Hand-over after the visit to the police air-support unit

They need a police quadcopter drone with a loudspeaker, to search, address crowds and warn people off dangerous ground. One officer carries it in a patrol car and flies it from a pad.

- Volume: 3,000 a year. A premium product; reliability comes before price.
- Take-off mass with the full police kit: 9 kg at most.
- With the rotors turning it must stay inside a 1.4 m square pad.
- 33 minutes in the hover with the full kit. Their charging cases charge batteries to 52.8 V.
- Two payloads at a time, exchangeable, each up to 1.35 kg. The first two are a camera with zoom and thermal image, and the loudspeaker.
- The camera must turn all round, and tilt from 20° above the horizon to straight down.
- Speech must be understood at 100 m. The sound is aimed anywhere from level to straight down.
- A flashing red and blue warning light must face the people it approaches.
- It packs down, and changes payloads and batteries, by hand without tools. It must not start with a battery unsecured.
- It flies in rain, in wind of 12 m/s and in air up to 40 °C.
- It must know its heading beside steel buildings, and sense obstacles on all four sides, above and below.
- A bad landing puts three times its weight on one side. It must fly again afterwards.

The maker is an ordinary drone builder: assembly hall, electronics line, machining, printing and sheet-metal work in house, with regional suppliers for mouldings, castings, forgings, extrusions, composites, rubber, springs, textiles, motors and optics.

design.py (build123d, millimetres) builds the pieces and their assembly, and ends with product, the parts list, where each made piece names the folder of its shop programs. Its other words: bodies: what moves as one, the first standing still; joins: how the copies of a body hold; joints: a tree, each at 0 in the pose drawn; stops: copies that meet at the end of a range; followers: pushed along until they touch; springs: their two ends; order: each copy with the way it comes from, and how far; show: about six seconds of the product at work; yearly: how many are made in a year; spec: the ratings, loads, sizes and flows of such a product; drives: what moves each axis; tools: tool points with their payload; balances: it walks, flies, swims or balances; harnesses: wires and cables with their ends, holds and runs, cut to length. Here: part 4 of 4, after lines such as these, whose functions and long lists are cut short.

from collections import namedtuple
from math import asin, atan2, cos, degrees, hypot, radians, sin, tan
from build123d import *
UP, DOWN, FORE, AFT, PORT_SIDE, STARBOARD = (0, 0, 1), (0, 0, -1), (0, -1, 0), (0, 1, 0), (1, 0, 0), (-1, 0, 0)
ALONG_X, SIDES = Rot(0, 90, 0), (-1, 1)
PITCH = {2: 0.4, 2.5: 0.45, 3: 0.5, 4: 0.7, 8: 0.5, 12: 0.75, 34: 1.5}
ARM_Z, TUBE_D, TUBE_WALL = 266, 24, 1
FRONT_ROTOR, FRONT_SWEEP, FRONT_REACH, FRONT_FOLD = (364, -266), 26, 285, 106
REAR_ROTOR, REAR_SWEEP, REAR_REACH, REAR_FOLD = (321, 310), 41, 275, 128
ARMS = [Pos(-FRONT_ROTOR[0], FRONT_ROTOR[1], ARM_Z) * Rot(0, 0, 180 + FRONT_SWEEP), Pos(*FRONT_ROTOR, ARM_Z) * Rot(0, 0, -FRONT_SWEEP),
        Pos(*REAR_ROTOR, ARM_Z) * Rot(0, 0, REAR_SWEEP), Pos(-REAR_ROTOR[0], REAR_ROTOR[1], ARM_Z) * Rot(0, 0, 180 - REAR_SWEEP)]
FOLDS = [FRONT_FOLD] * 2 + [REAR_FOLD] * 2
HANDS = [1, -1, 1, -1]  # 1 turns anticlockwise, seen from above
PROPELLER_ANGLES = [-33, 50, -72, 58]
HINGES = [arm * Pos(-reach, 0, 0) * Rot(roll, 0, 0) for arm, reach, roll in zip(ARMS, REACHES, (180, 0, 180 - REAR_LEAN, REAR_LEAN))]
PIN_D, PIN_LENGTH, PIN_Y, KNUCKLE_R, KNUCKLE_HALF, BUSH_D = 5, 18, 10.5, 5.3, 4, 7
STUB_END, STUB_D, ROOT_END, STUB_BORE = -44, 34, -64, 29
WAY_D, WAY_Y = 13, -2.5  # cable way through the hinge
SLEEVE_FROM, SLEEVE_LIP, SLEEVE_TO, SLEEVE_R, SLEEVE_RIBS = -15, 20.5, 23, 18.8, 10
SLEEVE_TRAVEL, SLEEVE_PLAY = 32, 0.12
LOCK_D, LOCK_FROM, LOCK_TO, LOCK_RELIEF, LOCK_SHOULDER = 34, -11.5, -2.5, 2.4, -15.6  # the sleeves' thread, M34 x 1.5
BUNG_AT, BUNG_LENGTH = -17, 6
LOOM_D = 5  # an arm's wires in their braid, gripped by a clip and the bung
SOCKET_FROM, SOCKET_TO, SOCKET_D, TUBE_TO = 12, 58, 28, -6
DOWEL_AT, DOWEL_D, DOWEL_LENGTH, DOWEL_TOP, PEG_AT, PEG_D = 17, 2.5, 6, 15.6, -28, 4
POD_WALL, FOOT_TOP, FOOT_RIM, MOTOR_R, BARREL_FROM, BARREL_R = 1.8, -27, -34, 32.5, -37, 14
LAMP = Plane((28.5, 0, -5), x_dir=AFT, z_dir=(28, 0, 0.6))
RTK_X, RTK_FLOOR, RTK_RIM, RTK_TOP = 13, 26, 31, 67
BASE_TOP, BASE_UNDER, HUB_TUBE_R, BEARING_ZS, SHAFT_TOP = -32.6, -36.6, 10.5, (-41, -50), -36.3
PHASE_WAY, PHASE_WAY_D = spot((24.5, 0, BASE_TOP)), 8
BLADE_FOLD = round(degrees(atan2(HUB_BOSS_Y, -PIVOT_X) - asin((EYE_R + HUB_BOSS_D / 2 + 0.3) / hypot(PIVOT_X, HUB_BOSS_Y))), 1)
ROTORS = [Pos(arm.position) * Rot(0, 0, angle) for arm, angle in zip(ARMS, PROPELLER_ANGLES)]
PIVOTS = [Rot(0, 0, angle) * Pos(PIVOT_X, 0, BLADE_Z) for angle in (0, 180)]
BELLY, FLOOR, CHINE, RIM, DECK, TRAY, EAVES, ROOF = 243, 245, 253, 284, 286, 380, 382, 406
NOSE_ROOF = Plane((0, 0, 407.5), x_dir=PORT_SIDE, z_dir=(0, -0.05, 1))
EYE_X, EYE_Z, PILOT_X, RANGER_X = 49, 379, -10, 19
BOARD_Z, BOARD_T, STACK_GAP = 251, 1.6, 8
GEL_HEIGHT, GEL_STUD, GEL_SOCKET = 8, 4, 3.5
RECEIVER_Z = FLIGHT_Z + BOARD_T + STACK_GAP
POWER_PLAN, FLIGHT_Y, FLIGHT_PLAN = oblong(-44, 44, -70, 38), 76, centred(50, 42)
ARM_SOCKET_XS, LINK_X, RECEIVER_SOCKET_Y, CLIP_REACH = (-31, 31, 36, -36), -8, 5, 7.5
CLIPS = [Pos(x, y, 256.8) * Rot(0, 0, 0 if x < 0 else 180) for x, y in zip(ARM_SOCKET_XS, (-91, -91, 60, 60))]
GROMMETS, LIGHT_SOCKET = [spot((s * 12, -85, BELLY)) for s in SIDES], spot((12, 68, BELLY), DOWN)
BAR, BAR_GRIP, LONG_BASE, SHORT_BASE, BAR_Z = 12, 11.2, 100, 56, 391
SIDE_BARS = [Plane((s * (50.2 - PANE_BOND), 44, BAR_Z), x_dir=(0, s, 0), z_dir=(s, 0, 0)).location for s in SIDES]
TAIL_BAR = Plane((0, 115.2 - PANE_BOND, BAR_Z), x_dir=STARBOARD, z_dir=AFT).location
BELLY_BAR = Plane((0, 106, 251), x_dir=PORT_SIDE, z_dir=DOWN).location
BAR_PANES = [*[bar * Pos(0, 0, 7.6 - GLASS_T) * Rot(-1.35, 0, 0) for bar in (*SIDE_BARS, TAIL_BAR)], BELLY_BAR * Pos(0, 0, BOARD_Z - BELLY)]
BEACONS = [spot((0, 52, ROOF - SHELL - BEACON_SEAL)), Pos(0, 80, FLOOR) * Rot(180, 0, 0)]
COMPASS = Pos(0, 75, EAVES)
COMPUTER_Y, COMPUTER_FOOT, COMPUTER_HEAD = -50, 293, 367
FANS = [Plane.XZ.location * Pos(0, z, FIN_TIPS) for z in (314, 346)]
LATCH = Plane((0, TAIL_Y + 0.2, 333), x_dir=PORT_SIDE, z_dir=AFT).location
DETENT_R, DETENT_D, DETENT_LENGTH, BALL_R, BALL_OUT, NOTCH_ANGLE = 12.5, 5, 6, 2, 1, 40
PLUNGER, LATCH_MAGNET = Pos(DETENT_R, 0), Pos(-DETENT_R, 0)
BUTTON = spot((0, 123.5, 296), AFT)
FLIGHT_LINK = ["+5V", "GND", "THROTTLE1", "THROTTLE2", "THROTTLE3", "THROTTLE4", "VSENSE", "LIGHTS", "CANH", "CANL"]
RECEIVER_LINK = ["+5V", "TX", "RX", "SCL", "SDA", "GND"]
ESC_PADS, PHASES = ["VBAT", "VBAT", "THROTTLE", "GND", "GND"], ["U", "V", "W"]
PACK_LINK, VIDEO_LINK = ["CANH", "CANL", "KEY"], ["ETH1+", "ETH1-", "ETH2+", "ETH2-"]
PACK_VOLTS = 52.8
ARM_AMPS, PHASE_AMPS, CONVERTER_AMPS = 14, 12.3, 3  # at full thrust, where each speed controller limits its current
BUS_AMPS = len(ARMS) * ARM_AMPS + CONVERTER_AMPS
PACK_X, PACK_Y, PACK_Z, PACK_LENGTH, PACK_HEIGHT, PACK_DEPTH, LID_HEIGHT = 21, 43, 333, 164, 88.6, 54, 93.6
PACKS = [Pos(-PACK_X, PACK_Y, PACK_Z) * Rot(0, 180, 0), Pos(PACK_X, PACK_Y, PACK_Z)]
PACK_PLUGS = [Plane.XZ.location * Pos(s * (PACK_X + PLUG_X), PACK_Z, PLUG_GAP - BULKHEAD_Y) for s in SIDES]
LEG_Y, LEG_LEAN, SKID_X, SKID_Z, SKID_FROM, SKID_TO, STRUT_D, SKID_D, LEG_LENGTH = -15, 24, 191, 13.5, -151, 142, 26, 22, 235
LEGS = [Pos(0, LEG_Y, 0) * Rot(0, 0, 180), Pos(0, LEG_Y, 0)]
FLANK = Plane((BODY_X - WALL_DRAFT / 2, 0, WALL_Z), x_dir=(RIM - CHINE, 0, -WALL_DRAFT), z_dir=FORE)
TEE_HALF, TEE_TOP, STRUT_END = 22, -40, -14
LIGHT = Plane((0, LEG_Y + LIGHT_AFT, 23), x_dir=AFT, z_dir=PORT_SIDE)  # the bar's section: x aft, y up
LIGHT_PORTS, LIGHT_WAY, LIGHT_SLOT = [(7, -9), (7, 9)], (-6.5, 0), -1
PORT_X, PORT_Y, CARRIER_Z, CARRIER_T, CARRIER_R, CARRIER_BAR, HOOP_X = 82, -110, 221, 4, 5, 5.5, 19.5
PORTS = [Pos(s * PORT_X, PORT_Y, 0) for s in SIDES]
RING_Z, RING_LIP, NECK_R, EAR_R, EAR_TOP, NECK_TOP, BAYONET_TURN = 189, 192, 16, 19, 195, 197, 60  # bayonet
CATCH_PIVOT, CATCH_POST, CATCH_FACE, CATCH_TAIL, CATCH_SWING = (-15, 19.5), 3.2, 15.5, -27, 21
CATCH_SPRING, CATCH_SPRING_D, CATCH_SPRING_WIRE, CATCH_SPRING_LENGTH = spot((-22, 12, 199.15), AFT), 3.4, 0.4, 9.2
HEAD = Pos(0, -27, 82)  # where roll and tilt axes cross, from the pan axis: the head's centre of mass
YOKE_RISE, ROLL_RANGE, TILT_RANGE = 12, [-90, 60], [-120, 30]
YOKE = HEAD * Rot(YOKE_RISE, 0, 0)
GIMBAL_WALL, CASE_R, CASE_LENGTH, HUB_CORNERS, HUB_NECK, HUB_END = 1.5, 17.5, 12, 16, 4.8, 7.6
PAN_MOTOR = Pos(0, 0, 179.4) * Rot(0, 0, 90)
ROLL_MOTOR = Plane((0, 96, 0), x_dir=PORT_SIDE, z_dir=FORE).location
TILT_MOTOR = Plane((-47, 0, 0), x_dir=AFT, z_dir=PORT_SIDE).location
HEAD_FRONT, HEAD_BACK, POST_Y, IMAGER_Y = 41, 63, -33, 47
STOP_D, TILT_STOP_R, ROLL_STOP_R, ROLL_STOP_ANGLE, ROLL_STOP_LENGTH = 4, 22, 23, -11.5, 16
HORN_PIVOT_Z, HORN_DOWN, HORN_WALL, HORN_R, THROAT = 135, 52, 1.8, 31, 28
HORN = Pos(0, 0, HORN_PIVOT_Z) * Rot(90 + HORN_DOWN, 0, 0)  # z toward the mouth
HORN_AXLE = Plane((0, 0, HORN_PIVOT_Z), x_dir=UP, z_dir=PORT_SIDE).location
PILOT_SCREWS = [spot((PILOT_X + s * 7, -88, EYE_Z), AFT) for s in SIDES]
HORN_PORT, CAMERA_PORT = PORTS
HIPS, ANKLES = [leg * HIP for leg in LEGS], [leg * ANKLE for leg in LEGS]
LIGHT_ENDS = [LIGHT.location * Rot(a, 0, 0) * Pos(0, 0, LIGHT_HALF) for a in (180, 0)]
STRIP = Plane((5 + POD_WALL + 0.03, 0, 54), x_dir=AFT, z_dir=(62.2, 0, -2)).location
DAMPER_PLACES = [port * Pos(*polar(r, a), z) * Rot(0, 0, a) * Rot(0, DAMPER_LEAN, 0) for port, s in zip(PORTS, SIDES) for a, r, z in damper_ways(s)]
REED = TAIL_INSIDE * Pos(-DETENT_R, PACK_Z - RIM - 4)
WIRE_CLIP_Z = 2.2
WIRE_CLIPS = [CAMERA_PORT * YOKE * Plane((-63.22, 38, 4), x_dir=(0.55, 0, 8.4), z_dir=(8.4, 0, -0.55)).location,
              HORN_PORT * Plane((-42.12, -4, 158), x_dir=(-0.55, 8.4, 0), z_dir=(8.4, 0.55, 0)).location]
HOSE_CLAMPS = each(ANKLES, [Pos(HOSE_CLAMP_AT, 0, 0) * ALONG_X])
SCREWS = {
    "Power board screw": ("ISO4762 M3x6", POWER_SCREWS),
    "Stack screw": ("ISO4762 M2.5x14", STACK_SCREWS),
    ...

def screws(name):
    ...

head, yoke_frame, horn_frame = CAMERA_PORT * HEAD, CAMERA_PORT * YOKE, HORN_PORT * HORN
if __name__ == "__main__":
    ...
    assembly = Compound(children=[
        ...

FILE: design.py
        *screws("Socket screw"),  # Socket screw
        *screws("Light bar screw"),  # Light bar screw
        *screws("Hoop screw"),  # Hoop screw
        *screws("Carrier screw"),  # Carrier screw
        *screws("Port screw"),  # Port screw
        *screws("Gimbal plug screw"),  # Gimbal plug screw
        *screws("Pan arm screw"),  # Pan arm screw
        *screws("Yoke screw"),  # Yoke screw
        *screws("Camera screw"),  # Camera screw
        *screws("Access screw"),  # Access screw
        *screws("Horn screw"),  # Horn screw
        *screws("Driver screw"),  # Driver screw
        *screws("Servo screw"),  # Servo screw
        *screws("Amplifier screw"),  # Amplifier screw
        *screws("Fork screw"),  # Fork screw
    ])


# ---------------------------------------------------------------- pieces
WHITE, BLACK, GREY, BLACK_PAINT, GREY_PAINT, ANODISED = "white plastic", "#1c1d20 plastic", "#4a4c50 plastic", "#1c1d20 paint", "#393b3e paint", "#222326 anodised"
ALLOY, NYLON = "aluminium A380", "PA6-GF30"
MADE = [
    ("aluminium A356", "white paint", ["Centre frame"]),
    (ALLOY, "aluminium", ["Heat sink"]),
    (ALLOY, BLACK_PAINT, ["Arm root", "Front arm end", "Rear arm end", "Propeller hub", "Leg socket", "Leg plug", "Port ring"]),
    (ALLOY, GREY_PAINT, ["Gimbal plug", "Pan arm right", "Pan arm left", "Yoke upper", "Yoke lower", "Camera front", "Camera back"]),
    (NYLON, WHITE, ["Battery bay", "Roof tray"]),
    (NYLON, BLACK, ["Battery latch", "Lock sleeve", "Motor pod", "Skid tee", "Light cap", "Fork front", "Fork back"]),
    (NYLON, "#393b3e plastic", ["Anticlockwise blade", "Clockwise blade"]),
    ("ASA", WHITE, ["Nose shell", "Top cover"]),
    ("ASA", BLACK, ["Antenna blade", "Antenna neck", "Antenna tray", "Antenna cap", "Port cap", "Horn", "Horn back", "Horn reflector", "Air duct"]),
    ("foam", "#d9dadb plastic", ["Rim gasket", "Cover gasket", "Nose gasket"]),
    ("foam", BLACK, ["Window gasket", "Plug gasket", "Long pane tape", "Short pane tape", "Air filter"]),
    ("PC-ABS V0", GREY, ["Battery shell", "Battery lid"]),
    ("PC", "clear", ["Lamp lens", "Light lens"]),
    ("rubber EPDM", "black rubber", ["Skid cap"]),
    ("aluminium 6061-T6", ANODISED, ["Motor base", "Motor bell"]),
    ("aluminium 5052-H32", ANODISED, ["Hub clamp", "Payload carrier", "Right damper plate", "Left damper plate", "Right light bracket", "Left light bracket"]),
    ("aluminium 6063-T6", ANODISED, ["Light housing"]),
    ("stainless steel 303", "stainless steel", ["Motor shaft", "Camera trunnion"]),
    ("stainless steel 304", "stainless steel", ["Catch spring"]),
    ("acetal (POM)", BLACK, ["Horn trunnion", "Port catch"]),
    ("FR4", "green", ["Power board", "Flight board", "Speed controller"]),
    ("FR4", "black", ["Light board"]),
]


def xyz(place):
    return [round(v, 3) for v in (place.position if isinstance(place, Location) else place)]


def way(place, local=UP):
    """A direction of a place's own, in the product's frame."""
    return [round(v, 5) for v in (place * Pos(*local)).position - place.position]


def point(place, x, y, z):
    return xyz(place * Pos(x, y, z))


def unit(name, grams, finish=BLACK, **more):
    return {"bought": name, "grams": grams, "finish": finish, **more}


def thread(place, d, start, end, male=False):
    return {"male": male, "d": d, "pitch": PITCH[d], "from": point(place, 0, 0, start), "to": point(place, 0, 0, end)}


def standoff(d, length, stud, grams):
    return unit(f"aluminium hexagon standoff M{d} x {length}, male-female", grams, "aluminium", material="aluminium 6061-T6",
                threads=[thread(Location(), d, 0, -stud, True), thread(Location(), d, length, length - 8)])


def carbon(d, length, grams, work=""):
    return unit(f"roll-wrapped carbon fibre tube {d} x {d - 2 * TUBE_WALL} x {length}, white{work}", grams, "white paint", material="carbon fibre")


OUTRUNNER = "frameless brushless outrunner motor 5609, 24 slots, 120 rpm/V, 52.8 V 700 W"
PAN_UNIT = "brushless gimbal motor 35 x 12, 17 V 8 W, with bearings, magnetic encoder, CAN driver and six-way slip ring for 2.5 A and 100 Mbit/s"
GIMBAL_UNIT = "hollow-shaft brushless gimbal motor 35 x 12, 17 V 8 W, with bearings, magnetic encoder, CAN driver and a through pair for Ethernet"
SERVO_UNIT = "metal-geared wing servo 28 x 20 x 10, 280:1, 7.4 V 4 W, 0.7 N m"
PLUNGER_UNIT = "smooth-bodied spring ball plunger 5 x 6, ball 4, travel 1, 8 to 13 N"
HOSE_CLIP = "stainless worm-drive hose clip 20-32 with wing screw"  # sold with the worm crimped on; the order fits its two parts one after the other
BOUGHT = {
    "Computer": unit("vision and radio computer module 12 V 15 W, 2.4 and 5.8 GHz, with two 100BASE-T1 Ethernet ports", 85, "steel"),
    "Computer pad": unit("self-adhesive soft thermal pad 40 x 40 x 1, conductivity 3 W/(m K)", 4.6, "#8fa6c4 plastic", material="silicone"),
    "Nose sensors": unit("forward and upward stereo camera module with infrared range sensors, 5 V 2 W", 38),
    "Pilot camera": unit("FPV camera 19 x 19, 145 degrees, 5 V 1 W", 16, threads=[thread(p, 2, -10, -16) for p in PILOT_SCREWS]),
    "Fan": unit("fan 30 x 30 x 10, 12 V 1 W", 8),
    "Nose standoff": standoff(3, 35, 6, 2.2),
    "Sensor standoff": standoff(3, 20, 6, 1.2),
    "Camera standoff": standoff(2.5, IMAGER_Y - POST_Y, 4.5, 3.5),
    "Roof pane": unit("tinted cover glass 26 x 22 x 1", 1.4, "#55585e plastic", material="glass"),
    "Long pane": unit("cover glass 114 x 14 x 0.7", 2.8, "clear", material="glass"),
    "Short pane": unit("cover glass 70 x 14 x 0.7", 1.7, "clear", material="glass"),
    "Eye pane": unit("anti-reflection cover glass disc 15 x 1", 0.4, "#0c0d10 plastic", material="glass"),
    "Vent mesh": unit("self-adhesive water-repellent polyester vent mesh 29 x 28", 0.1, material="fabric"),
    "Compass": unit("dual compass module with CAN port, 5 V 0.2 W", 4),
    "Gel mount": unit("silicone gel vibration mount 7 x 8, M2.5 stud and socket, 0.3 N/mm", 0.7, "#8fa6c4 plastic",
                      threads=[thread(Location(), 2.5, 0, -GEL_STUD, True), thread(Location(), 2.5, GEL_HEIGHT, GEL_HEIGHT - GEL_SOCKET)]),
    "Light socket": unit("sealed M8 panel socket, 3 ways, 60 V 4 A, with leads", 6, "steel", threads=[thread(Location(), 8, 0, -5, True)]),
    "Bulk capacitor": unit("low-impedance electrolytic capacitor 270 uF 63 V, 10 x 20", 2.6),
    "Plunger body": unit(PLUNGER_UNIT, 0.4, "stainless steel"),
    "Plunger ball": unit(PLUNGER_UNIT, 0.3, "stainless steel"),
    "Latch magnet": unit("neodymium rod magnet 5 x 6", 0.9, "steel"),
    "Latch switch": unit("potted reed switch 14 x 5 x 3, 30 V 0.1 A, with leads", 0.8),
    "Plug washer": unit("stainless washer 2.7 x 8 x 0.8", 0.3, "stainless steel", material="stainless steel 304"),
    "Long vision bar": unit("stereo camera module, 100 base, with infrared range sensor, 5 V 1 W", 22),
    "Short vision bar": unit("stereo camera module, 56 base, with infrared range sensor, 5 V 1 W", 16),
    "Beacon": unit("sealed LED beacon and auxiliary lamp 12 V 1 W", 4, "clear"),
    "Power button": unit("sealed momentary push switch 12 mm, 60 V 0.5 A, with leads", 5, threads=[thread(Location(), 12, 0, -12, True)]),
    "Button nut": unit("panel nut M12 x 0.75, 14 across flats, 2 thick", 1, "steel", material="brass C360", threads=[thread(Location(), 12, 0, 2)]),
    "Arm lamp": unit("LED strip module with three LEDs and socket, 12 V 0.7 W", 1, WHITE),
    "Satellite receiver": unit("dual-antenna RTK receiver module, 5 V 1 W", 18, "#1f5a32 plastic"),
    "Stack spacer": unit("nylon spacer 2.7 x 5 x 8", 0.2, WHITE, material="PA6"),
    "Carrier standoff": {**standoff(3, BELLY - CARRIER_Z - CARRIER_T, 6, 1.1), "finish": ANODISED},
    "Cable clip": unit(f"nylon P-clip {LOOM_D}", 0.3, material="PA6"),
    "Wire clip": unit("self-adhesive nylon wire clip 2.4, base 6 x 6", 0.1, material="PA6"),
    "Grommet": unit("rubber grommet 6.4 x 9 x 2", 0.3, "black rubber", material="rubber EPDM"),
    "Tube bung": unit(f"rubber cable bung 22 x 6, bore {LOOM_D}", 2.5, "black rubber", material="rubber EPDM"),
    "Lead bush": unit("rubber cable bush 4 x 7 x 4", 0.2, "black rubber", material="rubber EPDM"),
    "Blanking plug": unit("rubber blanking plug 7 x 4", 0.3, "black rubber", material="rubber EPDM"),
    "Battery plug": unit("floating blade battery connector with guide pins, two power and three signal ways, 60 V 60 A", 17),
    "Cell pack": unit("lithium polymer cell pack 12S 52.8 V 5935 mAh 274 Wh with fuse, protection board with keyed two-way soft-start switch and CAN gauge, thermistor, heater and blade socket", 1250, "aluminium"),
    "Latch wave washer": unit("stainless wave washer 7.2 x 11, 1.2 high when free", 0.1, "stainless steel", material="stainless spring steel 301", flexible=True),
    "Latch washer": unit("stainless washer 3.2 x 12 x 0.8", 0.7, "stainless steel", material="stainless steel 304"),
    "Hinge pin": {"bought": f"ISO2338 {PIN_D}x{PIN_LENGTH}"},
    "Hinge bush": unit("polymer plain bush 5 x 7 x 8", 0.2, material="acetal (POM)"),
    "Sleeve O-ring": {"bought": "ORING 32x1.5"},
    "Parking ring": {"bought": "ORING 27x1"},
    "Beacon O-ring": {"bought": "ORING 11x1.5"},
    "Tube dowel": {"bought": f"ISO2338 {DOWEL_D}x{DOWEL_LENGTH}"},
    "Roll stop pin": {"bought": f"ISO2338 {STOP_D}x{ROLL_STOP_LENGTH}"},
    "Snap ring": unit("round-wire snap ring 28 x 1.2", 0.8, "blackened steel", material="stainless spring steel 301", flexible=True),
    "Front arm tube": carbon(TUBE_D, FRONT_REACH - SOCKET_FROM + TUBE_TO, 31, ", cut and jig-drilled to order"),
    "Rear arm tube": carbon(TUBE_D, REAR_REACH - SOCKET_FROM + TUBE_TO, 30, ", cut and jig-drilled to order"),
    "Strut": carbon(STRUT_D, LEG_LENGTH - SLEEVE_LIP + STRUT_END, 25),
    "Skid": carbon(SKID_D, SKID_TO - SKID_FROM, 31),
    "Link antenna": unit("strip antenna 2.4 and 5.8 GHz with coaxial lead and U.FL plug", 3, WHITE),
    "Satellite antenna": unit("helical multi-band GNSS antenna with coaxial lead and U.FL plug", 14, "copper"),
    "Thermal pad": unit("insulating thermal pad 0.8, die-cut", 3, "#8fa6c4 plastic", material="silicone"),
    "Stator": unit(OUTRUNNER, 125, "copper"),
    "Magnet ring": unit(OUTRUNNER, 48, "blackened steel"),
    "Motor bearing outer": {"bought": "BEARING 688"},
    "Motor bearing inner": {"bought": "BEARING 688"},
    "Bearing spacer": unit("ground steel bearing spacer 8 x 10 x 4", 0.9, "steel", material="stainless steel 303"),
    "Bearing wave washer": unit("bearing preload wave washer 13 x 15.8 x 0.15, 1.4 high when free, 15 N", 0.1, "stainless steel", material="stainless spring steel 301", flexible=True),
    "Tilt bearing outer": {"bought": "BEARING 686"},
    "Tilt bearing inner": {"bought": "BEARING 686"},
    "Shaft washer": {"bought": "ISO7089 M4"},
    "Blade washer": unit("nylon friction washer 6.4 x 14 x 1", 0.15, WHITE, material="PA6"),
    "Blade wave washer": unit("stainless wave spring washer 6.4 x 12 x 0.2, 1.6 high when free", 0.1, "stainless steel", material="stainless spring steel 301", flexible=True),
    "Hose clamp band": unit(HOSE_CLIP, 5, "stainless steel", material="stainless steel 304", flexible=True),
    "Hose clamp worm": unit(HOSE_CLIP, 8, "stainless steel", material="stainless steel 304"),
    "Damper": unit("silicone gimbal damping ball 15 x 16 with pull tail", 2, "black rubber", material="silicone"),
    "Safety tether": unit("stainless wire rope 1 mm, 7 x 7, 90 long, with swaged ferrule", 0.6, "stainless steel", material="stainless steel 304"),
    "Port contacts": unit("spring-pin contact block, six ways, 17 V 4 A", 7),
    "Plug contacts": unit("contact disc 28 with six concentric gold tracks, 17 V 4 A", 2, "gold"),
    "Pan motor case": unit(PAN_UNIT, 42),
    "Pan motor hub": unit(PAN_UNIT, 16, "aluminium", threads=[thread(Pos(s * 5.8, 0, HUB_END), 2, 0, -5.5) for s in SIDES]),
    "Gimbal motor case": unit(GIMBAL_UNIT, 40),
    "Gimbal motor hub": unit(GIMBAL_UNIT, 12, "aluminium"),
    "Zoom camera": unit("20 MP 23x zoom camera block, 5 V 3 W", 160, "#0c0d10 plastic"),
    "Thermal camera": unit("640 x 512 thermal camera core with germanium lens, 5 V 1 W", 42, "#1d2a22 plastic"),
    "Wide camera": unit("12 MP wide-angle camera module, 5 V 0.5 W", 7, "#0c0d10 plastic"),
    "Meter window": unit("frosted glass disc 8 x 2", 0.3, "#8d8f92 plastic", material="glass"),
    "Rangefinder": unit("laser rangefinder module 1200 m, 5 V 1 W", 28, "#8d8f92 plastic"),
    "Imaging board": unit("image processor and gimbal controller module with inertial sensor, video encoder and 100BASE-T1 Ethernet port, 17 V 5 W", 32, "#1f5a32 plastic"),
    "Servo case": unit(SERVO_UNIT, 22),
    "Servo output": unit(SERVO_UNIT, 4, "steel"),
    "Horn driver": unit("neodymium compression driver 8 ohm 25 W", 150, "steel"),
    "Amplifier": unit("class D amplifier and player module with memory card and servo output, 17 V 30 W", 12, "#1f5a32 plastic"),
    **{name: {"bought": standard, "finish": "blackened steel"} for name, (standard, _) in SCREWS.items()},
}


# ---------------------------------------------------------------- bodies, joints, joins and order
def copies(name, count=None, lot=0):
    """The names of a piece's copies: all of a screw's, or the lot-th set of count."""
    count = count or len(SCREWS[name][1])
    return [f"{name}-{lot * count + k + 1}" for k in range(count)]


def ones(*names):
    return [f"{name}-1" for name in names]


def put(what, source=None, travel=30, **more):
    step = {"put": [what] if isinstance(what, str) else what, **more}
    return {**step, "from": list(source), "travel": travel} if source else step


def drive_in(name, count=None, lot=0):
    """Steps that drive a set of screws, those of one direction together."""
    standard, places = SCREWS[name]
    count, ways = count or len(places), {}
    for copy, place in zip(copies(name, count, lot), places[lot * count:]):
        ways.setdefault(tuple(way(place)), []).append(copy)
    return [put(names, source, float(standard.split("x")[1]) + 25) for source, names in ways.items()]


def group(name, steps, source, travel=60, **more):
    return [{"group": name, "steps": steps}, put("@" + name, source, travel, **more)]


def hinge(name, on, moves, place, axis=UP, **more):
    return {"name": name, "type": "hinge", "on": on, "moves": moves, "at": xyz(place), "axis": way(place, axis), **more}


def twist(place, axis, angle):
    return {"at": xyz(place), "axis": way(place, axis), "angle": angle}


bodies, joints, joins, stops, springs, drives = {"frame": []}, [], [], [], [], []
order = [put("Centre frame-1"), put([*copies("Grommet", 2), "Light socket-1", "Short pane-2"], DOWN), put(["Beacon-2", "Short vision bar-2"], UP, 60), *drive_in("Belly sensor screw"),
         put(copies("Gel mount", 4), UP, 60), put("Power board-1", UP, 60), *drive_in("Power board screw"), put("Flight board-1", UP, 60), put(copies("Stack spacer", 4), UP, 60),
         put("Satellite receiver-1", UP, 60), *drive_in("Stack screw"), put(copies("Cable clip", 4), UP, 60), *drive_in("Clip screw")]
joins += [[copy, "Centre frame-1", "glue"] for copy in ("Beacon-2", "Short pane-2", "Rim gasket-1")]

STOWED = [0, 180, 195, -15]  # where the folded blades point before their arm swings
UNLOCKED = 360 * (LOCK_TO - LOCK_FROM) / PITCH[LOCK_D]  # the sleeve turns and slides on the arm end; the root's thread lets it go after six turns


def ready_to_fold(n):
    """Sleeve unscrewed and drawn back, blades stowed; a front arm waits for the rear arm of its side."""
    own = {f"lock {n}.turn": UNLOCKED, f"lock {n}.slide": SLEEVE_TRAVEL, f"rotor {n}": STOWED[n - 1] - 90 - PROPELLER_ANGLES[n - 1], f"blade {n}a": 90, f"blade {n}b": -90}
    return own if n > 2 else {**ready_to_fold(5 - n), f"fold {5 - n}": REAR_FOLD, **own}


for k, (arm, knuckle, rotor) in enumerate(zip(ARMS, HINGES, ROTORS)):
    n, m, front = k + 1, k % 2 + 1, k < 2
    root, pin, bush, sleeve, o_ring, snap, bung, pod, lens, esc, pad, base, stator, bell, magnets, shaft, washer, hub, clamp = [f"{name}-{n}" for name in (
        "Arm root", "Hinge pin", "Hinge bush", "Lock sleeve", "Sleeve O-ring", "Snap ring", "Tube bung", "Motor pod", "Lamp lens", "Speed controller", "Thermal pad",
        "Motor base", "Stator", "Motor bell", "Magnet ring", "Motor shaft", "Shaft washer", "Propeller hub", "Hub clamp")]
    end, tube = [f"{'Front' if front else 'Rear'} arm {part}-{m}" for part in ("end", "tube")]
    mast = [f"{name}-{m}" for name in (("Antenna blade", "Link antenna") if front else ("Antenna neck", "Satellite antenna", "Antenna tray", "Antenna cap"))]
    outer, inner = copies("Motor bearing outer", 2, k), copies("Motor bearing inner", 2, k)
    blades, washers = copies("Anticlockwise blade" if HANDS[k] > 0 else "Clockwise blade", 2, k // 2), copies("Blade washer", 4, k)
    parking, dowel, spacer, preload, capacitor = [f"{name}-{n}" for name in ("Parking ring", "Tube dowel", "Bearing spacer", "Bearing wave washer", "Bulk capacitor")]
    lamp, waves, outward = f"Arm lamp-{n}", copies("Blade wave washer", 2, k), way(arm, PORT_SIDE)

    bodies[f"arm {n}"] = [end, bush, snap, parking, tube, dowel, bung, pod, lens, lamp, esc, capacitor, pad, base, stator, preload, *mast, *outer, *copies("Motor screw", 4, k),
                          *copies("Controller screw", 2, k), *copies("Pod screw", 4, k), *([] if front else copies("Antenna tray screw", 2, k - 2))]
    bodies[f"sleeve {n}"] = [sleeve]
    bodies[f"rotor {n}"] = [bell, magnets, shaft, washer, spacer, hub, clamp, *inner, *washers, *waves, f"Shaft screw-{n}", *copies("Hub screw", 2, k), *copies("Pivot screw", 2, k)]
    joints += [hinge(f"fold {n}", "frame", f"arm {n}", knuckle * Pos(0, PIN_Y, 0), range=[0, FOLDS[k]], after=ready_to_fold(n), holds_by=[sleeve, root]),
               {**hinge(f"lock {n}", f"arm {n}", f"sleeve {n}", knuckle, PORT_SIDE), "type": "turn-slide", "range": {"slide": [0, SLEEVE_TRAVEL], "turn": [0, UNLOCKED]},
                "after": {f"lock {n}.turn": UNLOCKED}, "holds_by": [o_ring, sleeve]},
               hinge(f"rotor {n}", f"arm {n}", f"rotor {n}", rotor * Pos(0, 0, BEARING_ZS[0]))]
    for letter, blade, pivot, friction in zip("ab", blades, PIVOTS, washers[::2]):
        bodies[f"blade {n}{letter}"] = [blade]
        joints.append(hinge(f"blade {n}{letter}", f"rotor {n}", f"blade {n}{letter}", rotor * pivot, range=[-BLADE_FOLD, BLADE_FOLD], holds_by=[friction, blade]))
    stops += [{"joint": f"fold {n}", "at": at, "between": [end, root]} for at in (0, FOLDS[k])]
    drives.append({"joint": f"rotor {n}", "by": [stator, magnets], "rated": 0.7, "peak": 1.2, "speed": 4500 * 6})
    joins += [[root, "Centre frame-1", "glue"], [pin, root, "press"], [bush, end, "press"], [tube, end, "glue"], [dowel, end, "press"], [bung, tube, "press"], [tube, pod, "glue"],
              [lens, mast[0], "glue"], [lamp, mast[0], "glue"], [stator, base, "glue"], [magnets, bell, "glue"], [shaft, bell, "press"],
              [outer[1], base, "press"], [capacitor, esc, "solder"], [capacitor, pod, "glue"]]
    if front:
        joins.append([mast[1], mast[0], "glue"])
        antenna = [put(mast[1], path=[[3 * v for v in outward], [0, 0, -120]])]
    else:
        joins += [[mast[1], mast[2], "glue"], [mast[3], mast[2], "weld"]]
        antenna = [put(mast[2], UP), *drive_in("Antenna tray screw", 2, k - 2), put(mast[1], UP), put(mast[3], UP, 50)]
    order += [put(root, outward, 40), *drive_in("Root screw", 1, k), put(o_ring, outward, 40),
              *group(f"arm end {n}", [put(end), put(bush, way(knuckle))], outward, 30), put(pin, way(knuckle)),
              put(tube, outward, 60), put(dowel, way(knuckle)), put(sleeve, outward, 310), put([parking, snap], outward, 240), put(bung, outward), put(pod, DOWN),
              {"group": f"antenna {n}", "steps": [put(mast[0]), put(lens, way(arm * LAMP.location)), *antenna, put(lamp, path=[[-3 * v for v in outward], [0, 0, -50]])]},
              *group(f"motor {n}", [put(base), put([outer[1], inner[1]], DOWN), put([spacer, preload], UP), put([outer[0], inner[0]], UP), put(stator, DOWN),
                                    *group(f"bell {n}", [put(bell), put(magnets, UP), put(shaft, UP)], DOWN, 40),
                                    put(washer, UP), *drive_in("Shaft screw", 1, k), put(pad, UP), put(esc, UP), *drive_in("Controller screw", 2, k), put(capacitor, UP)], DOWN, 40),
              *drive_in("Motor screw", 4, k),
              put(f"@antenna {n}", UP, 50), *drive_in("Pod screw", 4, k),
              *group(f"propeller {n}", [put(hub), put(washers[::2], DOWN), put(blades, DOWN), put(washers[1::2], DOWN), put(waves, DOWN), put(clamp, DOWN),
                                        *drive_in("Pivot screw", 2, k)], DOWN, 30),
              *drive_in("Hub screw", 2, k)]

# Legs. They come off by hand at their sleeves, as the payloads do at their bayonets; here both count as fixed
for k, (leg, hip) in enumerate(zip(LEGS, HIPS)):
    socket, plug, strut, tee, skid = [f"{name}-{k + 1}" for name in ("Leg socket", "Leg plug", "Strut", "Skid tee", "Skid")]
    sleeve, caps, downward = f"Lock sleeve-{k + 5}", copies("Skid cap", 2, k), way(hip, PORT_SIDE)
    order += [put(socket, way(leg * FLANK.location, PORT_SIDE), 20), *drive_in("Socket screw", 2, k), put(f"Sleeve O-ring-{k + 5}", downward), put(plug, downward, 40),
              put(sleeve, downward, 80),
              *group(f"leg {k + 1}", [put(tee), put(skid, FORE, 200), put(caps[0], FORE), put(caps[1], AFT), put(strut, way(hip, STARBOARD), 40)], downward, 50)]
    joins += [[strut, plug, "glue"], [strut, tee, "glue"], [skid, tee, "glue"], *[[cap, skid, "press"] for cap in caps]]

# Carrier and ports
order += [put(copies("Carrier standoff", 2), DOWN), put("Payload carrier-1", FORE, 90), *drive_in("Hoop screw"), *drive_in("Carrier screw")]
for k, (port, plate) in enumerate(zip(PORTS, ones("Right damper plate", "Left damper plate"))):
    ring, catch, spring, tether = [f"{name}-{k + 1}" for name in ("Port ring", "Port catch", "Catch spring", "Safety tether")]
    bodies[f"catch {k + 1}"] = [catch]
    joints.append(hinge(f"catch {k + 1}", "frame", f"catch {k + 1}", port * Pos(*CATCH_PIVOT, EAR_TOP), range=[0, CATCH_SWING]))
    stops += [{"joint": f"catch {k + 1}", "at": at, "between": [catch, ring]} for at in (0, CATCH_SWING)]
    springs.append({"copy": spring, "from": ["frame", xyz(port * CATCH_SPRING)], "to": [f"catch {k + 1}", point(port * CATCH_SPRING, 0, 0, CATCH_SPRING_LENGTH)]})
    joins += [[tether, link, "linked"] for link in (plate, "Payload carrier-1")]
    order += [*[put(damper, way(place, DOWN), 20) for damper, place in zip(copies("Damper", 3, k), DAMPER_PLACES[3 * k:])],
              *group(f"port {k + 1}", [put(ring), put(catch, UP), put(spring, UP), put(plate, UP), put(f"Port contacts-{k + 1}", UP), put(f"Port cap-{k + 1}", UP),
                                       *drive_in("Port screw", 3, k)], DOWN, 40), put(tether, in_place="threaded")]

# Light bar: its lead is soldered on before it is closed; board, lens and caps are bedded in silicone.
light_steps = [put("Light housing-1"), put(ones("Light board", "Light lens"), PORT_SIDE, 300)]
for k, (end, bung, bracket) in enumerate(zip(LIGHT_ENDS, ones("Blanking plug", "Lead bush"), ones("Right light bracket", "Left light bracket"))):
    light_steps += [put(f"Light cap-{k + 1}", way(end)), put(bung, way(end)), put(bracket, way(end)), *drive_in("Light bar screw", 2, k)]
    joins += [[f"Hose clamp band-{k + 1}", copy, "clamp"] for copy in (f"Strut-{k + 1}", bracket)]
    joins += [[bung, f"Light cap-{k + 1}", "press"], [f"Light cap-{k + 1}", "Light housing-1", "glue"]]
joins += [[copy, "Light housing-1", "glue"] for copy in ones("Light board", "Light lens")]
order += [*group("light bar", light_steps, AFT, 200), put(copies("Hose clamp band", 2), in_place="opened"),
          *[put(worm, way(clamp, STARBOARD)) for worm, clamp in zip(copies("Hose clamp worm", 2), HOSE_CLAMPS)]]

# Upper body
inside_spine = [[0, -15, 0], [0, 0, -110]]
cover_panes, pane_tapes = [*copies("Long pane", 2), "Short pane-1"], [*copies("Long pane tape", 2), "Short pane tape-1"]
joins += [[pane, tape, "glue"] for pane, tape in zip(cover_panes, pane_tapes)]
order += [put("Rim gasket-1", UP),
          *group("bay", [put("Battery bay-1"), put(ones("Vent mesh", "Latch switch"), path=inside_spine), put("Power button-1", AFT), put("Button nut-1", path=inside_spine),
                         *[put(copies(name, count), FORE) for name, count in (("Plug gasket", 2), ("Battery plug", 2), ("Plug washer", 4))], *drive_in("Battery plug screw")], UP),
          *drive_in("Deck screw"), put("Computer-1", FORE, 90), *group("heat sink", [put("Heat sink-1"), put("Computer pad-1", AFT)], FORE, 90),
          *drive_in("Heat sink screw"), put(copies("Fan", 2), FORE, 60),
          *group("duct", [put("Air duct-1"), put("Air filter-1", FORE)], UP, 120), *drive_in("Fan screw"),
          put(copies("Nose standoff", 2) + copies("Sensor standoff", 2), FORE, 70),
          *group("nose sensors", [put("Nose sensors-1"), put("Pilot camera-1", FORE), *drive_in("Pilot camera screw"), put("Window gasket-1", FORE)], FORE), *drive_in("Nose sensor screw"),
          put("Roof tray-1", UP), *drive_in("Tray screw"), put([*copies("Long vision bar", 2), *ones("Short vision bar", "Beacon", "Compass", "Cover gasket")], UP),
          *drive_in("Roof sensor screw"), put("Beacon O-ring-1", UP),
          *group("cover", [put("Top cover-1"), *[put(copy, path=[[3 * v for v in way(place, DOWN)], [0, 0, -30]])
                                                 for layer in (pane_tapes, cover_panes) for copy, place in zip(layer, BAR_PANES)]], UP, 50),
          *drive_in("Top cover screw"), put("Nose gasket-1", FORE, 100),
          *group("nose", [put("Nose shell-1"), put(copies("Roof pane", 2), way(NOSE_ROOF.location)), put(copies("Eye pane", 2), FORE)], FORE, 100),
          *drive_in("Nose screw"), *drive_in("Cheek screw")]
for host, glued in (("Roof tray-1", ones("Beacon", "Compass", "Cover gasket")), ("Nose shell-1", copies("Roof pane", 2) + copies("Eye pane", 2)), ("Top cover-1", pane_tapes),
                    ("Battery bay-1", ones("Vent mesh", "Latch switch", "Nose gasket")), ("Air duct-1", ["Air filter-1"]), ("Heat sink-1", ["Computer pad-1"])):
    joins += [[copy, host, "glue"] for copy in glued]

# Loudspeaker
mouth, rear = way(HORN), way(HORN, DOWN)
bodies["horn"] = [*ones("Horn", "Horn back", "Horn reflector", "Horn driver", "Amplifier", "Servo case"),
                  *copies("Horn screw"), *copies("Driver screw"), *copies("Servo screw"), *copies("Amplifier screw")]
joints.append(hinge("horn tilt", "frame", "horn", HORN_PORT * HORN_AXLE, range=[-HORN_DOWN, 90 - HORN_DOWN]))
drives.append({"joint": "horn tilt", "by": ones("Servo case", "Servo output"), "rated": 0.25, "peak": 0.7, "speed": 60})
joins += [["Horn reflector-1", "Horn-1", "glue"], ["Plug contacts-1", "Fork front-1", "glue"], ["Wire clip-2", "Fork front-1", "glue"]]
horn_steps = [put("Horn back-1"), put("Amplifier-1", mouth, 40), *drive_in("Amplifier screw"), put(ones("Servo case", "Servo output"), mouth), *drive_in("Servo screw"), put("Horn trunnion-1", mouth),
              *group("flare", [put("Horn-1"), put("Horn reflector-1", mouth, 70), put("Horn driver-1", rear, 40), *drive_in("Driver screw")], mouth, 30), *drive_in("Horn screw")]
order += [*group("loudspeaker", [*horn_steps, *group("fork half", [put("Fork front-1"), put("Wire clip-2", AFT)], FORE, 40),
                                 put("Plug contacts-1", UP), put("Fork back-1", AFT, 50), *drive_in("Fork screw")],
                 DOWN, 20, turn=twist(HORN_PORT, UP, BAYONET_TURN))]

# Gimbal camera
modules = ones("Zoom camera", "Thermal camera", "Wide camera", "Rangefinder", "Meter window")
bodies["pan arm"] = [*ones("Pan arm right", "Pan arm left", "Pan motor case", "Gimbal motor case"), *copies("Pan arm screw")]
bodies["yoke"] = [*ones("Yoke upper", "Yoke lower", "Roll stop pin", "Gimbal motor hub", "Tilt bearing outer", "Wire clip"), "Gimbal motor case-2", *copies("Yoke screw")]
bodies["camera"] = [*ones("Camera front", "Camera back", "Imaging board", "Camera trunnion", "Tilt bearing inner"), "Gimbal motor hub-2", *modules, *copies("Camera standoff", 3),
                    *copies("Camera screw"), *copies("Access screw")]
joints += [hinge("camera pan", "frame", "pan arm", CAMERA_PORT * PAN_MOTOR, range=[-320, 320]),
           hinge("camera roll", "pan arm", "yoke", CAMERA_PORT * YOKE * ROLL_MOTOR, range=ROLL_RANGE),
           hinge("camera tilt", "yoke", "camera", CAMERA_PORT * HEAD * TILT_MOTOR, DOWN, range=TILT_RANGE)]
stops += [{"joint": "camera roll", "at": at, "between": ones("Roll stop pin", half)} for at, half in zip(ROLL_RANGE, ("Pan arm right", "Pan arm left"))]
stops += [{"joint": "camera tilt", "at": at, "between": ones(*meet)} for at, meet in zip(TILT_RANGE, (("Camera front", "Yoke lower"), ("Camera back", "Yoke upper")))]
for joint, motor in (("camera pan", ones("Pan motor case", "Pan motor hub")), ("camera roll", ones("Gimbal motor case", "Gimbal motor hub")),
                     ("camera tilt", ["Gimbal motor case-2", "Gimbal motor hub-2"])):
    drives.append({"joint": joint, "by": motor, "rated": 0.1, "peak": 0.2, "speed": 90})
joins += [["Pan motor case-1", "Pan arm right-1", "glue"], ["Gimbal motor case-1", "Pan arm right-1", "glue"], ["Gimbal motor case-2", "Yoke upper-1", "glue"],
          ["Gimbal motor hub-1", "Yoke upper-1", "glue"], ["Tilt bearing outer-1", "Yoke upper-1", "glue"], ["Wire clip-1", "Yoke upper-1", "glue"],
          ["Gimbal motor hub-2", "Camera front-1", "glue"], ["Camera trunnion-1", "Camera front-1", "glue"], ["Roll stop pin-1", "Yoke lower-1", "press"],
          ["Tilt bearing inner-1", "Camera trunnion-1", "press"], ["Plug contacts-2", "Gimbal plug-1", "glue"], *[[module, "Camera front-1", "glue"] for module in modules]]
gimbal_steps = [put("Camera front-1"), put(modules, AFT, 90), *drive_in("Access screw"), put(["Gimbal motor case-2", "Gimbal motor hub-2"], AFT, 70),
                *group("trunnion", [put("Camera trunnion-1"), put(ones("Tilt bearing outer", "Tilt bearing inner"), PORT_SIDE)], AFT),
                put(copies("Camera standoff", 3), AFT, 90), put("Imaging board-1", AFT), put("Camera back-1", AFT, 60), *drive_in("Camera screw"),
                *group("yoke half", [put("Yoke upper-1"), put("Wire clip-1", way(YOKE, DOWN))], way(YOKE, AFT), 70, turn=twist(CAMERA_PORT * HEAD, PORT_SIDE, -90)),
                put(ones("Gimbal motor case", "Gimbal motor hub"), way(YOKE, DOWN)),
                put("Pan arm right-1", STARBOARD, 90), put(ones("Pan motor case", "Pan motor hub"), PORT_SIDE), put("Pan arm left-1", PORT_SIDE, 90), *drive_in("Pan arm screw"),
                *group("lower half", [put("Yoke lower-1"), put("Roll stop pin-1", way(YOKE, AFT))], way(YOKE, DOWN), 70), *drive_in("Yoke screw"),
                put("Gimbal plug-1", UP), *drive_in("Gimbal plug screw"), put("Plug contacts-2", UP)]
order += group("gimbal camera", gimbal_steps, DOWN, 20, turn=twist(CAMERA_PORT, UP, BAYONET_TURN))

# Batteries and their latch. The blades of the plugs and the spring pins of the ports close their circuits by touch, and are drawn in one solid with their housings
for k, pack in enumerate(PACKS):
    shell, lid, cells = bodies[f"battery {k + 1}"] = [f"{name}-{k + 1}" for name in ("Battery shell", "Battery lid", "Cell pack")]
    joints.append({**hinge(f"battery {k + 1}", "frame", f"battery {k + 1}", pack, AFT), "type": "slide", "range": [0, PACK_LENGTH], "comes_out": True, "after": {"latch": 90}})
    joins += [[cells, lid, "glue"], [shell, lid, "weld"]]
    order += group(f"battery {k + 1}", [put(lid), put(cells, way(pack, PORT_SIDE)), put(shell, way(pack, PORT_SIDE), 60)], AFT, 180)
bodies["latch"], bodies["detent"] = ones("Battery latch", "Plunger body", "Latch magnet"), ["Plunger ball-1"]
joints += [hinge("latch", "frame", "latch", LATCH, range=[0, 90], holds_by=ones("Plunger ball", "Battery bay")),
           {**hinge("detent", "latch", "detent", LATCH * PLUNGER), "type": "slide", "range": [0, BALL_OUT]}]
followers = [{"joint": "detent", "between": ones("Plunger ball", "Battery bay"), "toward": -1}]
joins += [[copy, "Battery latch-1", "glue"] for copy in ones("Plunger body", "Latch magnet")]
order += [*group("latch", [put("Battery latch-1"), put(ones("Plunger body", "Plunger ball"), FORE), put("Latch magnet-1", FORE)], AFT),
          *[put(copy, AFT) for copy in ones("Latch wave washer", "Latch washer")], *drive_in("Latch screw")]


# ---------------------------------------------------------------- wiring
# VBAT  52.8 V, 19 A in a hover, 59 A at full thrust: two packs in parallel, through XT60 plugs to the power board; either lead alone carries a hover.
#       Each pack has its own fuse and a two-way switch, so it takes back what the rotors give in braking; it reports charge, current and faults on CAN.
# +17V  4 A, power board: the two payload ports, each behind a 2.5 A fuse.    +12V  2.1 A, power board: the computer.
# LIGHT 12 V, 0.6 A, from a current-limited converter of its own: belly beacon and light bar.
# +5V   0.4 A, power board: flight board and satellite receiver; the computer makes its own 5 V for cameras and compass, and drives both fans.
# Each rotor: the bridge on its speed controller, fed with up to 14 A behind a 20 A fuse and commanded through "Arm", by "Phases" to the stator.
#       Each pole has two thin-walled AWG18 wires on Micro-Fit contacts 43030-0038, which bear 7.5 A each with four of the six ways loaded.
#       The throttle wire (two-way DShot) also brings back speed, current and temperature.
# Gimbal motors: a driver and an encoder in each case, on one 17 V and CAN line through the slip ring and the hollow shafts.
# Pictures: a twisted pair of 100 Mbit/s Ethernet from the imaging board, through shafts, slip ring, port and power board, to the computer's radio.
# Horn driver and tilt servo: the amplifier, fed through "Horn feed". Cameras and range sensors: the computer, or the imaging board.
# Each arm lamp: 12 V from its speed controller.
# The power button grounds KEY. A press and then a long press makes the packs latch the whole bus on or off; a bounce or a broken lead changes nothing.
HERE = Location()
CAN = [("CANH", "AWG28 silicone yellow", 0.05), ("CANL", "AWG28 silicone green", 0.05)]
ETHERNET = [("ETH+", "AWG30 PTFE white", 0.02), ("ETH-", "AWG30 PTFE blue", 0.02)]
VIDEO = [("+5V", "AWG30 PTFE red", 0.4), ("D-", "AWG30 PTFE white", 0.02), ("D+", "AWG30 PTFE green", 0.02), ("GND", "AWG30 PTFE black", 0.4)]
harnesses = []


def pair(rail, gauge, amps, back="GND"):
    return [(rail, f"AWG{gauge} silicone red", amps), (back, f"AWG{gauge} silicone black", amps)]


def heading(frame, local):
    return way(frame, Vector(local).normalized())


def terminal(on, by, at, out, row=None, frame=HERE, **more):
    return {"on": on, "by": by, "at": point(frame, *at), "out": heading(frame, out), **({"row": way(frame, row)} if row else {}), **more}


def power(number, **more):
    return {"board": "Power board-1", "ref": f"J{number}", **more}


def taped(on, at, along, frame=HERE):
    return {"anchor": {"by": "tape", "on": on, "at": point(frame, *at), "along": way(frame, along)}}


def clipped(n):
    clip = WIRE_CLIPS[n - 1]
    return {"anchor": {"by": f"Wire clip-{n}", "at": point(clip, 0, 0, WIRE_CLIP_Z), "along": way(clip, AFT)}}


def route(frame, *points):
    return [point(frame, *p) for p in points]


def connect(name, after, a, b, wires, *via, cover=None, pins=None, **more):
    """A harness of one run from end a to end b, pin to like pin, or from the given pins of a."""
    run = {"via": ["a", *via, "b"], **({"cover": cover} if cover else {})}
    harnesses.append({"name": name, "after": after, "ends": {"a": a, "b": b}, "runs": [run], **more,
                      "wires": [[net, f"a.{pins[pin - 1] if pins else pin}", f"b.{pin}", wire, amps] for pin, (net, wire, amps) in enumerate(wires, 1)]})

for k, (arm, knuckle, clip) in enumerate(zip(ARMS, HINGES, CLIPS)):
    n, m, s = k + 1, k % 2 + 1, 1 if clip.position.X > 0 else -1
    controller = f"Speed controller-{n}"
    if k < 2:
        aerial = terminal(f"Link antenna-{m}", "lead", (0, -26, 0.8), (0, -1, 0.3), frame=arm * STRIP)
        radio = terminal("Computer-1", "U.FL", (s * 20.5, -52, COMPUTER_FOOT), DOWN, exit=list(FORE), after="Computer-1")
        to_radio = [60, [s * 24, -78, 275]]
    else:
        aerial = terminal(f"Satellite antenna-{m}", "lead", (RTK_X, 0, RTK_FLOOR + 4), DOWN, frame=arm)
        radio = terminal("Satellite receiver-1", "U.FL", (s * 15, 63, RECEIVER_Z + BOARD_T), UP, exit=list(FORE))
        to_radio = [41, [s * 25, 47, 263]]
    feeds = [(f"ARM{n}>VBAT", 1, 1, "red"), (f"ARM{n}>VBAT", 4, 2, "red"), ("GND", 3, 4, "black"), ("GND", 6, 5, "black")]
    harnesses.append({
        "name": f"Arm {n}", "after": f"@motor {n}",
        "ends": {"board": power(3 + k, keyed="each lead reaches its own socket only", fitted_in_place=True, amps=7.5),
                 "esc": {"board": controller, "ref": "J1", "out": heading(arm, (1, 0, 1))}, "aerial": aerial, "radio": radio},
        "holds": {"clip": {"by": f"Cable clip-{n}", "at": xyz(clip), "along": list(AFT)},
                  "pod": {"by": f"Tube bung-{n}", "at": point(arm, BUNG_AT + BUNG_LENGTH / 2, 0, 0), "along": way(arm, PORT_SIDE)}},
        "runs": [["board", 13 if k < 2 else 14, "clip"], {"via": ["clip", 390, *route(knuckle, (ROOT_END, 0, 0), (0, WAY_Y, 0), (SOCKET_TO, 0, 0)), "pod"], "cover": "braid"},
                 ["pod", 51, point(arm, 4, 0, -15), "esc"], ["pod", 90, *route(arm, (10, -7, -14), (21, 0, -8)), "aerial"], ["clip", *to_radio, "radio"]],
        "wires": [*[[net, f"board.{pin}", f"esc.{pad}", f"AWG18 PTFE {colour}", ARM_AMPS / 2] for net, pin, pad, colour in feeds],
                  [f"THROTTLE{n}>THROTTLE", "board.5", "esc.3", "AWG28 silicone white", 0.01]],
        "cables": [{"kind": "coax", "d": 1.13, "from": "aerial", "to": "radio", "amps": 0.05}]})
    connect(f"Phases {n}", controller, terminal(f"Stator-{n}", "lead", (PHASE_WAY.position.X, 0, -37.6), UP, AFT, arm, pitch=2.35), {"board": controller, "ref": "J2", "out": heading(arm, (-0.6, 0, 1))},
            [(phase, "AWG18 silicone black", PHASE_AMPS) for phase in PHASES], 37, point(arm, 18, 0, -20))
    connect(f"Lamp {n}", f"@motor {n}", {"board": controller, "ref": "J3", "out": heading(arm, (-1, 0, 1))},
            terminal(f"Arm lamp-{n}", "JST SH 2", (0, 7, -POD_WALL - 0.8), DOWN, PORT_SIDE, arm * LAMP.location), pair("+12V", 28, 0.06, "LAMP"),
            88, *route(arm, (-4, -9, -22), (-6, 8, -21), (8, 9, -8)))

# The right pack lies upside down, so its plug is wired in reverse: VBAT and GND change places, and so do CANH and CANL on either side of KEY.
for k, (s, port) in enumerate(zip(SIDES, PORTS)):
    connect(f"Battery {k + 1}", "@bay", terminal(f"Battery plug-{k + 1}", "solder", (0, -13, 8), (0, -1, 0), PORT_SIDE, PACK_PLUGS[k], pitch=6), power(k + 1),
            pair("VBAT", 12, BUS_AMPS / len(PACKS))[::-1], 46, pins=(1, 2)[::s])
    connect(f"Battery data {k + 1}", "@bay", terminal(f"Battery plug-{k + 1}", "solder", (-s * 6, -6, 5), (-s, -1, 0), UP, PACK_PLUGS[k], pitch=1.5), power(15 + k),
            [*CAN, ("KEY", "AWG28 silicone white", 0.01)], 75, [s * 33, -45, 290], cover="twisted", pins=(2 - s, 2 + s, 2))
    connect(f"Port {k + 1}", f"@port {k + 1}", power(7 + k, fitted_in_place=True), terminal(f"Port contacts-{k + 1}", "lead", (-s * 12.5, 0, 208), (-s, 0, 0), AFT, port, pitch=1.5),
            [*pair(f"PORT{k + 1}>+17V", 24, 2.1), *CAN, *[(f"ETH{k + 1}{sign}", f"AWG28 PTFE {colour}", 0.02) for sign, colour in (("+", "white"), ("-", "blue"))]],
            105, point(GROMMETS[k], 0, 0, 1), [s * 22, -95, 217], cover="braid")  # both data pairs are twisted under the braid
    connect(f"Fan {k + 1}", f"Fan-{k + 1}", terminal(f"Fan-{k + 1}", "lead", (s * 15, -8, 2), (s, 0, 0), AFT, FANS[k], pitch=1),
            terminal("Computer-1", "JST SH 2", (s * 10, -52, COMPUTER_FOOT), DOWN, AFT), pair("+12V", 28, 0.1), (65, 100)[k], [s * 22, -84, 292], [s * 12, -64, 281])
connect("Computer feed", "Computer-1", power(10), terminal("Computer-1", "JST XH 4", (0, -52, COMPUTER_FOOT), DOWN, PORT_SIDE), pair("+12V", 24, 2.1) + CAN, 29)
connect("Video link", "Power board screw-1", power(14), terminal("Computer-1", "JST SH 4", (14.5, -52, COMPUTER_FOOT), DOWN, AFT, after="Computer-1"),
        [(net, wire, amps) for net, (_, wire, amps) in zip(VIDEO_LINK, 2 * ETHERNET)], 36, cover="twisted")
connect("Flight link", "Stack screw-1", power(12), {"board": "Flight board-1", "ref": "J1"}, [(net, "AWG28 silicone black", 0.4 if pin < 2 else 0.02) for pin, net in enumerate(FLIGHT_LINK)], 38)
connect("Receiver link", "Stack screw-1", {"board": "Flight board-1", "ref": "J2"},
        terminal("Satellite receiver-1", "JST GH 6", (25, FLIGHT_Y + RECEIVER_SOCKET_Y, RECEIVER_Z + BOARD_T + 2.2), PORT_SIDE, AFT),
        [(net, "AWG28 silicone black", 0.2) for net in RECEIVER_LINK], 18)
connect("Power button", "Clip screw-1", terminal("Power button-1", "lead", (0, 0, -12), DOWN, AFT, BUTTON, pitch=2), power(13, keyed="by a red housing"), pair("KEY", 26, 0.01), 122, [6, 60, 286])
connect("Latch switch", "Clip screw-1", terminal("Latch switch-1", "lead", (0, -7, 1.5), FORE, PORT_SIDE, REED, pitch=1.5), {"board": "Flight board-1", "ref": "J3"},
        pair("LATCH", 28, 0.01), 115, [-12, 112, 290])
connect("Belly beacon", "Power board screw-1", terminal("Beacon-2", "lead", (0, 7.5, -4), AFT, PORT_SIDE, BEACONS[1], pitch=2), power(9), pair("LIGHT", 26, 0.1, "LAMPS"), 34)
connect("Light feed", "Power board screw-1", terminal("Light socket-1", "lead", (0, 0, -5), DOWN, PORT_SIDE, LIGHT_SOCKET, pitch=2), power(11), pair("LIGHT", 26, 0.5, "LAMPS"), 33)
connect("Light bar", "Light board-1", terminal("Light socket-1", "M8 3", (0, 0, 5), UP, AFT, LIGHT_SOCKET, exit=list(PORT_SIDE), after="Hose clamp worm-2", fitted_in_place=True),
        {"board": "Light board-1", "ref": "J1", "out": heading(HERE, (1, -1, 0))}, pair("LIGHT>+12V", 24, 0.5, "LAMPS>GND"),
        145, [65, 35, 222], "knee", 82, "shin", 135, [156, 1, 65], [157, 0, 42], [159, LIGHT.origin.Y, 27], point(LIGHT_ENDS[1], *LIGHT_WAY, 2), cover="sleeve",
        pins=(1, 3),  # M8 to IEC 61076-2-104: plus on 1, minus on 3
        holds={name: {"tie": "Strut-2", "at": point(HIPS[1], down, 0, STRUT_D / 2 + 1.8), "along": way(HIPS[1], PORT_SIDE), "after": "Hose clamp worm-2"}
               for name, down in (("knee", 50), ("shin", 130))})

# Cameras, range sensors, the compass and the roof beacon plug into the computer's top edge, but the belly sensors into its bottom edge.
connect("Belly sensors", "Stack screw-1", terminal("Short vision bar-2", "JST SH 4", (0, 0, -BAR), DOWN, PORT_SIDE, BELLY_BAR),
        terminal("Computer-1", "JST SH 4", (-14.5, -52, COMPUTER_FOOT), DOWN, AFT, after="Computer-1"), VIDEO,
        148, [-14, 70, 279], "anchor", 60, cover="twisted", holds=taped("Power board-1", (-27, -19, BOARD_Z + BOARD_T + 1), AFT))
for name, x, after, source, via in (
        ("Right sensors", -21, "Roof sensor screw-1", terminal("Long vision bar-1", "JST SH 4", (30, 0, -BAR), DOWN, PORT_SIDE, SIDE_BARS[0]), [85, [-20, -25, 390]]),
        ("Pilot camera", -14, "Nose sensor screw-1", terminal("Pilot camera-1", "JST SH 4", (PILOT_X, -103, EYE_Z + 9.5), UP, PORT_SIDE), [70, [PILOT_X, -80, 395]]),
        ("Tail sensors", -7, "Roof sensor screw-1", terminal("Short vision bar-1", "JST SH 4", (0, 0, -BAR), DOWN, PORT_SIDE, TAIL_BAR), [85, [-14, 55, 386], "anchor", 90]),
        ("Nose sensors", 14, "Nose sensor screw-1", terminal("Nose sensors-1", "JST SH 4", (12, -88, EYE_Z + 7), AFT, PORT_SIDE), [45]),
        ("Left sensors", 21, "Roof sensor screw-1", terminal("Long vision bar-2", "JST SH 4", (-30, 0, -BAR), DOWN, PORT_SIDE, SIDE_BARS[1]), [85, [20, -25, 390]])):
    connect(name, after, source, terminal("Computer-1", "JST SH 4", (x, -51, COMPUTER_HEAD), UP, AFT, keyed="by a coloured sleeve"), VIDEO, *via, cover="twisted",
            holds=taped("Roof tray-1", (-12, 25, EAVES + 1), AFT) if "anchor" in via else {})
connect("Roof beacon", "Roof sensor screw-1", terminal("Beacon-1", "lead", (0, -7.5, -4), FORE, PORT_SIDE, BEACONS[0], pitch=2),
        terminal("Computer-1", "JST SH 2", (0, -51, COMPUTER_HEAD), UP, AFT), pair("+12V", 28, 0.1), 117, [0, -35, 391])
connect("Compass", "Roof sensor screw-1", terminal("Compass-1", "lead", (11, -5, 2.5), PORT_SIDE, AFT, COMPASS, pitch=1),
        terminal("Computer-1", "JST SH 4", (7, -51, COMPUTER_HEAD), UP, AFT, keyed="by a coloured sleeve"), pair("+5V", 28, 0.05) + CAN,
        55, [19, 55, 385], "anchor", 90, cover="twisted", holds=taped("Roof tray-1", (14, 25, EAVES + 1.3), AFT))

# Gimbal camera
roll, tilt, head = CAMERA_PORT * YOKE * ROLL_MOTOR, CAMERA_PORT * YOKE * TILT_MOTOR, CAMERA_PORT * HEAD
GIMBAL_LINE = [("+17V", "AWG26 PTFE red", 2.1), ("GND", "AWG26 PTFE black", 2.1), ("CANH", "AWG30 PTFE yellow", 0.05), ("CANL", "AWG30 PTFE green", 0.05), *ETHERNET]
connect("Slip ring", "Plug contacts-2", terminal("Pan motor hub-1", "lead", (0, 0, HUB_END), UP, AFT, CAMERA_PORT * PAN_MOTOR, pitch=1),
        terminal("Plug contacts-2", "solder", (10, 0, NECK_TOP - BOARD_T), (-1, 0, -0.5), AFT, CAMERA_PORT, pitch=1.5), GIMBAL_LINE, 14)
connect("Pan to roll", "Pan motor case-1", terminal("Pan motor case-1", "lead", (CASE_R, 0, -7), PORT_SIDE, AFT, CAMERA_PORT * PAN_MOTOR, pitch=1),
        terminal("Gimbal motor case-1", "solder", (0, CASE_R, -9), AFT, PORT_SIDE, roll, pitch=1.5), GIMBAL_LINE, 95, *route(CAMERA_PORT, (0, 38, 173), (0, 69, 149)), cover="twisted")
connect("Roll to tilt", "Gimbal motor case-1", terminal("Gimbal motor case-1", "lead", (0, -9, -CASE_LENGTH), (0, 1, -1), PORT_SIDE, roll, pitch=1),
        terminal("Gimbal motor case-2", "solder", (11, 0, -CASE_LENGTH), (1, 0, -0.5), AFT, tilt, pitch=1.5), GIMBAL_LINE,
        135, *route(roll, (0, 0, -CASE_LENGTH), (0, 0, HUB_NECK)), *route(CAMERA_PORT * YOKE, (-12, 85, 0), (-29, 89, 0), (-57, 73, 0)), "anchor", 28,
        cover="twisted", holds=clipped(1))
connect("Tilt to head", "Gimbal motor case-2", terminal("Gimbal motor case-2", "lead", (-9, 0, -CASE_LENGTH), (1, 0, -1), AFT, tilt, pitch=1),
        terminal("Imaging board-1", "JST GH 6", (-33, IMAGER_Y, -2), FORE, UP, head, after="Imaging board-1"), [(net, wire, min(amps, 0.7)) for net, wire, amps in GIMBAL_LINE],
        78, *route(tilt, (0, 0, -CASE_LENGTH), (0, 0, HUB_END)), cover="twisted")
for module, length, back, socket in (("Zoom camera", 24, (-11, 68 - HEAD_FRONT, 2), (-11, IMAGER_Y - 3, -14)), ("Thermal camera", 60, (32, 32 - HEAD_FRONT, -9), (32, IMAGER_Y, -12)),
                                     ("Wide camera", 70, (1, 15 - HEAD_FRONT, 25), (1, IMAGER_Y - 4, 29)), ("Rangefinder", 50, (30, 36.5 - HEAD_FRONT, 21), (26, IMAGER_Y - 4, 29))):
    connect(module, "Imaging board-1", terminal(f"{module}-1", "lead", back, AFT, PORT_SIDE, head, pitch=1), terminal("Imaging board-1", "JST SH 4", socket, FORE, PORT_SIDE, head),
            VIDEO, length, cover="twisted")

# Loudspeaker
horn_frame, AMPLIFIER_TOP = HORN_PORT * HORN, -21.4
connect("Horn feed", "Horn trunnion-1", terminal("Amplifier-1", "JST PH 4", (-7.5, 0, AMPLIFIER_TOP), UP, AFT, horn_frame),
        terminal("Plug contacts-1", "solder", (-4, 0, NECK_TOP - BOARD_T), DOWN, AFT, HORN_PORT, pitch=1.5, after="Plug contacts-1"), pair("+17V", 26, 2) + CAN,
        65, *route(HORN_PORT, (-27, 0, HORN_PIVOT_Z), (-36, 0, HORN_PIVOT_Z)), "anchor", 60, point(HORN_PORT, -22, -2, 181),
        holds=clipped(2))
connect("Horn driver", "Servo screw-1", terminal("Horn driver-1", "lead", (-8, 8, 9), DOWN, PORT_SIDE, horn_frame, pitch=2),
        terminal("Amplifier-1", "JST PH 2", (0, 6, AMPLIFIER_TOP), UP, PORT_SIDE, horn_frame), pair("SPEAKER+", 26, 1.8, "SPEAKER-"), 60, point(horn_frame, -14, 18, -4))
connect("Horn servo", "Servo screw-1", terminal("Servo case-1", "lead", (-1, -6, 0), STARBOARD, AFT, horn_frame, pitch=1),
        terminal("Amplifier-1", "JST SH 3", (-2.5, -6.5, AMPLIFIER_TOP), UP, AFT, horn_frame), [*pair("+7V4", 28, 0.5), ("PULSE", "AWG28 silicone white", 0.01)], 24)


def on_patrol(step, seconds, pan, roll, tilt, horn):
    rotors = {f"rotor {k + 1}": hand * 1080 * step for k, hand in enumerate(HANDS)}
    return {"move": {**rotors, "camera pan": pan, "camera roll": roll, "camera tilt": tilt, "horn tilt": horn}, "light": True, "seconds": seconds, "steady": True}


product = {
    "name": "Police quadcopter with loudspeaker",
    "yearly": 3000,
    "pieces": {**{name: {"folder": name.lower().replace(" ", "_"), "material": material, "finish": finish} for material, finish, names in MADE for name in names}, **BOUGHT},
    "bodies": bodies,
    "joints": joints,
    "stops": stops,
    "springs": springs,
    "followers": followers,
    "joins": joins,
    "drives": drives,
    "tools": [{"on": f"Port ring-{k + 1}", "at": point(port, 0, 0, RING_Z), "payload_kg": 1.35} for k, port in enumerate(PORTS)],
    "balances": True,
    "harnesses": harnesses,
    "order": order,
    "show": [on_patrol(1, 1.5, 70, 0, -25, -HORN_DOWN), on_patrol(2, 2, -60, 20, -45, -20), on_patrol(3, 1.5, 20, -20, -90, 30), on_patrol(4, 1.5, 0, 0, 0, 0)],
    "spec": {"grams": 8800, "volts": PACK_VOLTS, "watts": 980, "run_hours": 0.49,
             # A rotor's full thrust, and a port's rated payload in a full climb
             "loads": [{"on": "Motor base-1", "newtons": 42, "way": list(UP)}, {"on": "Port ring-2", "newtons": 25, "way": list(DOWN)}]},
}
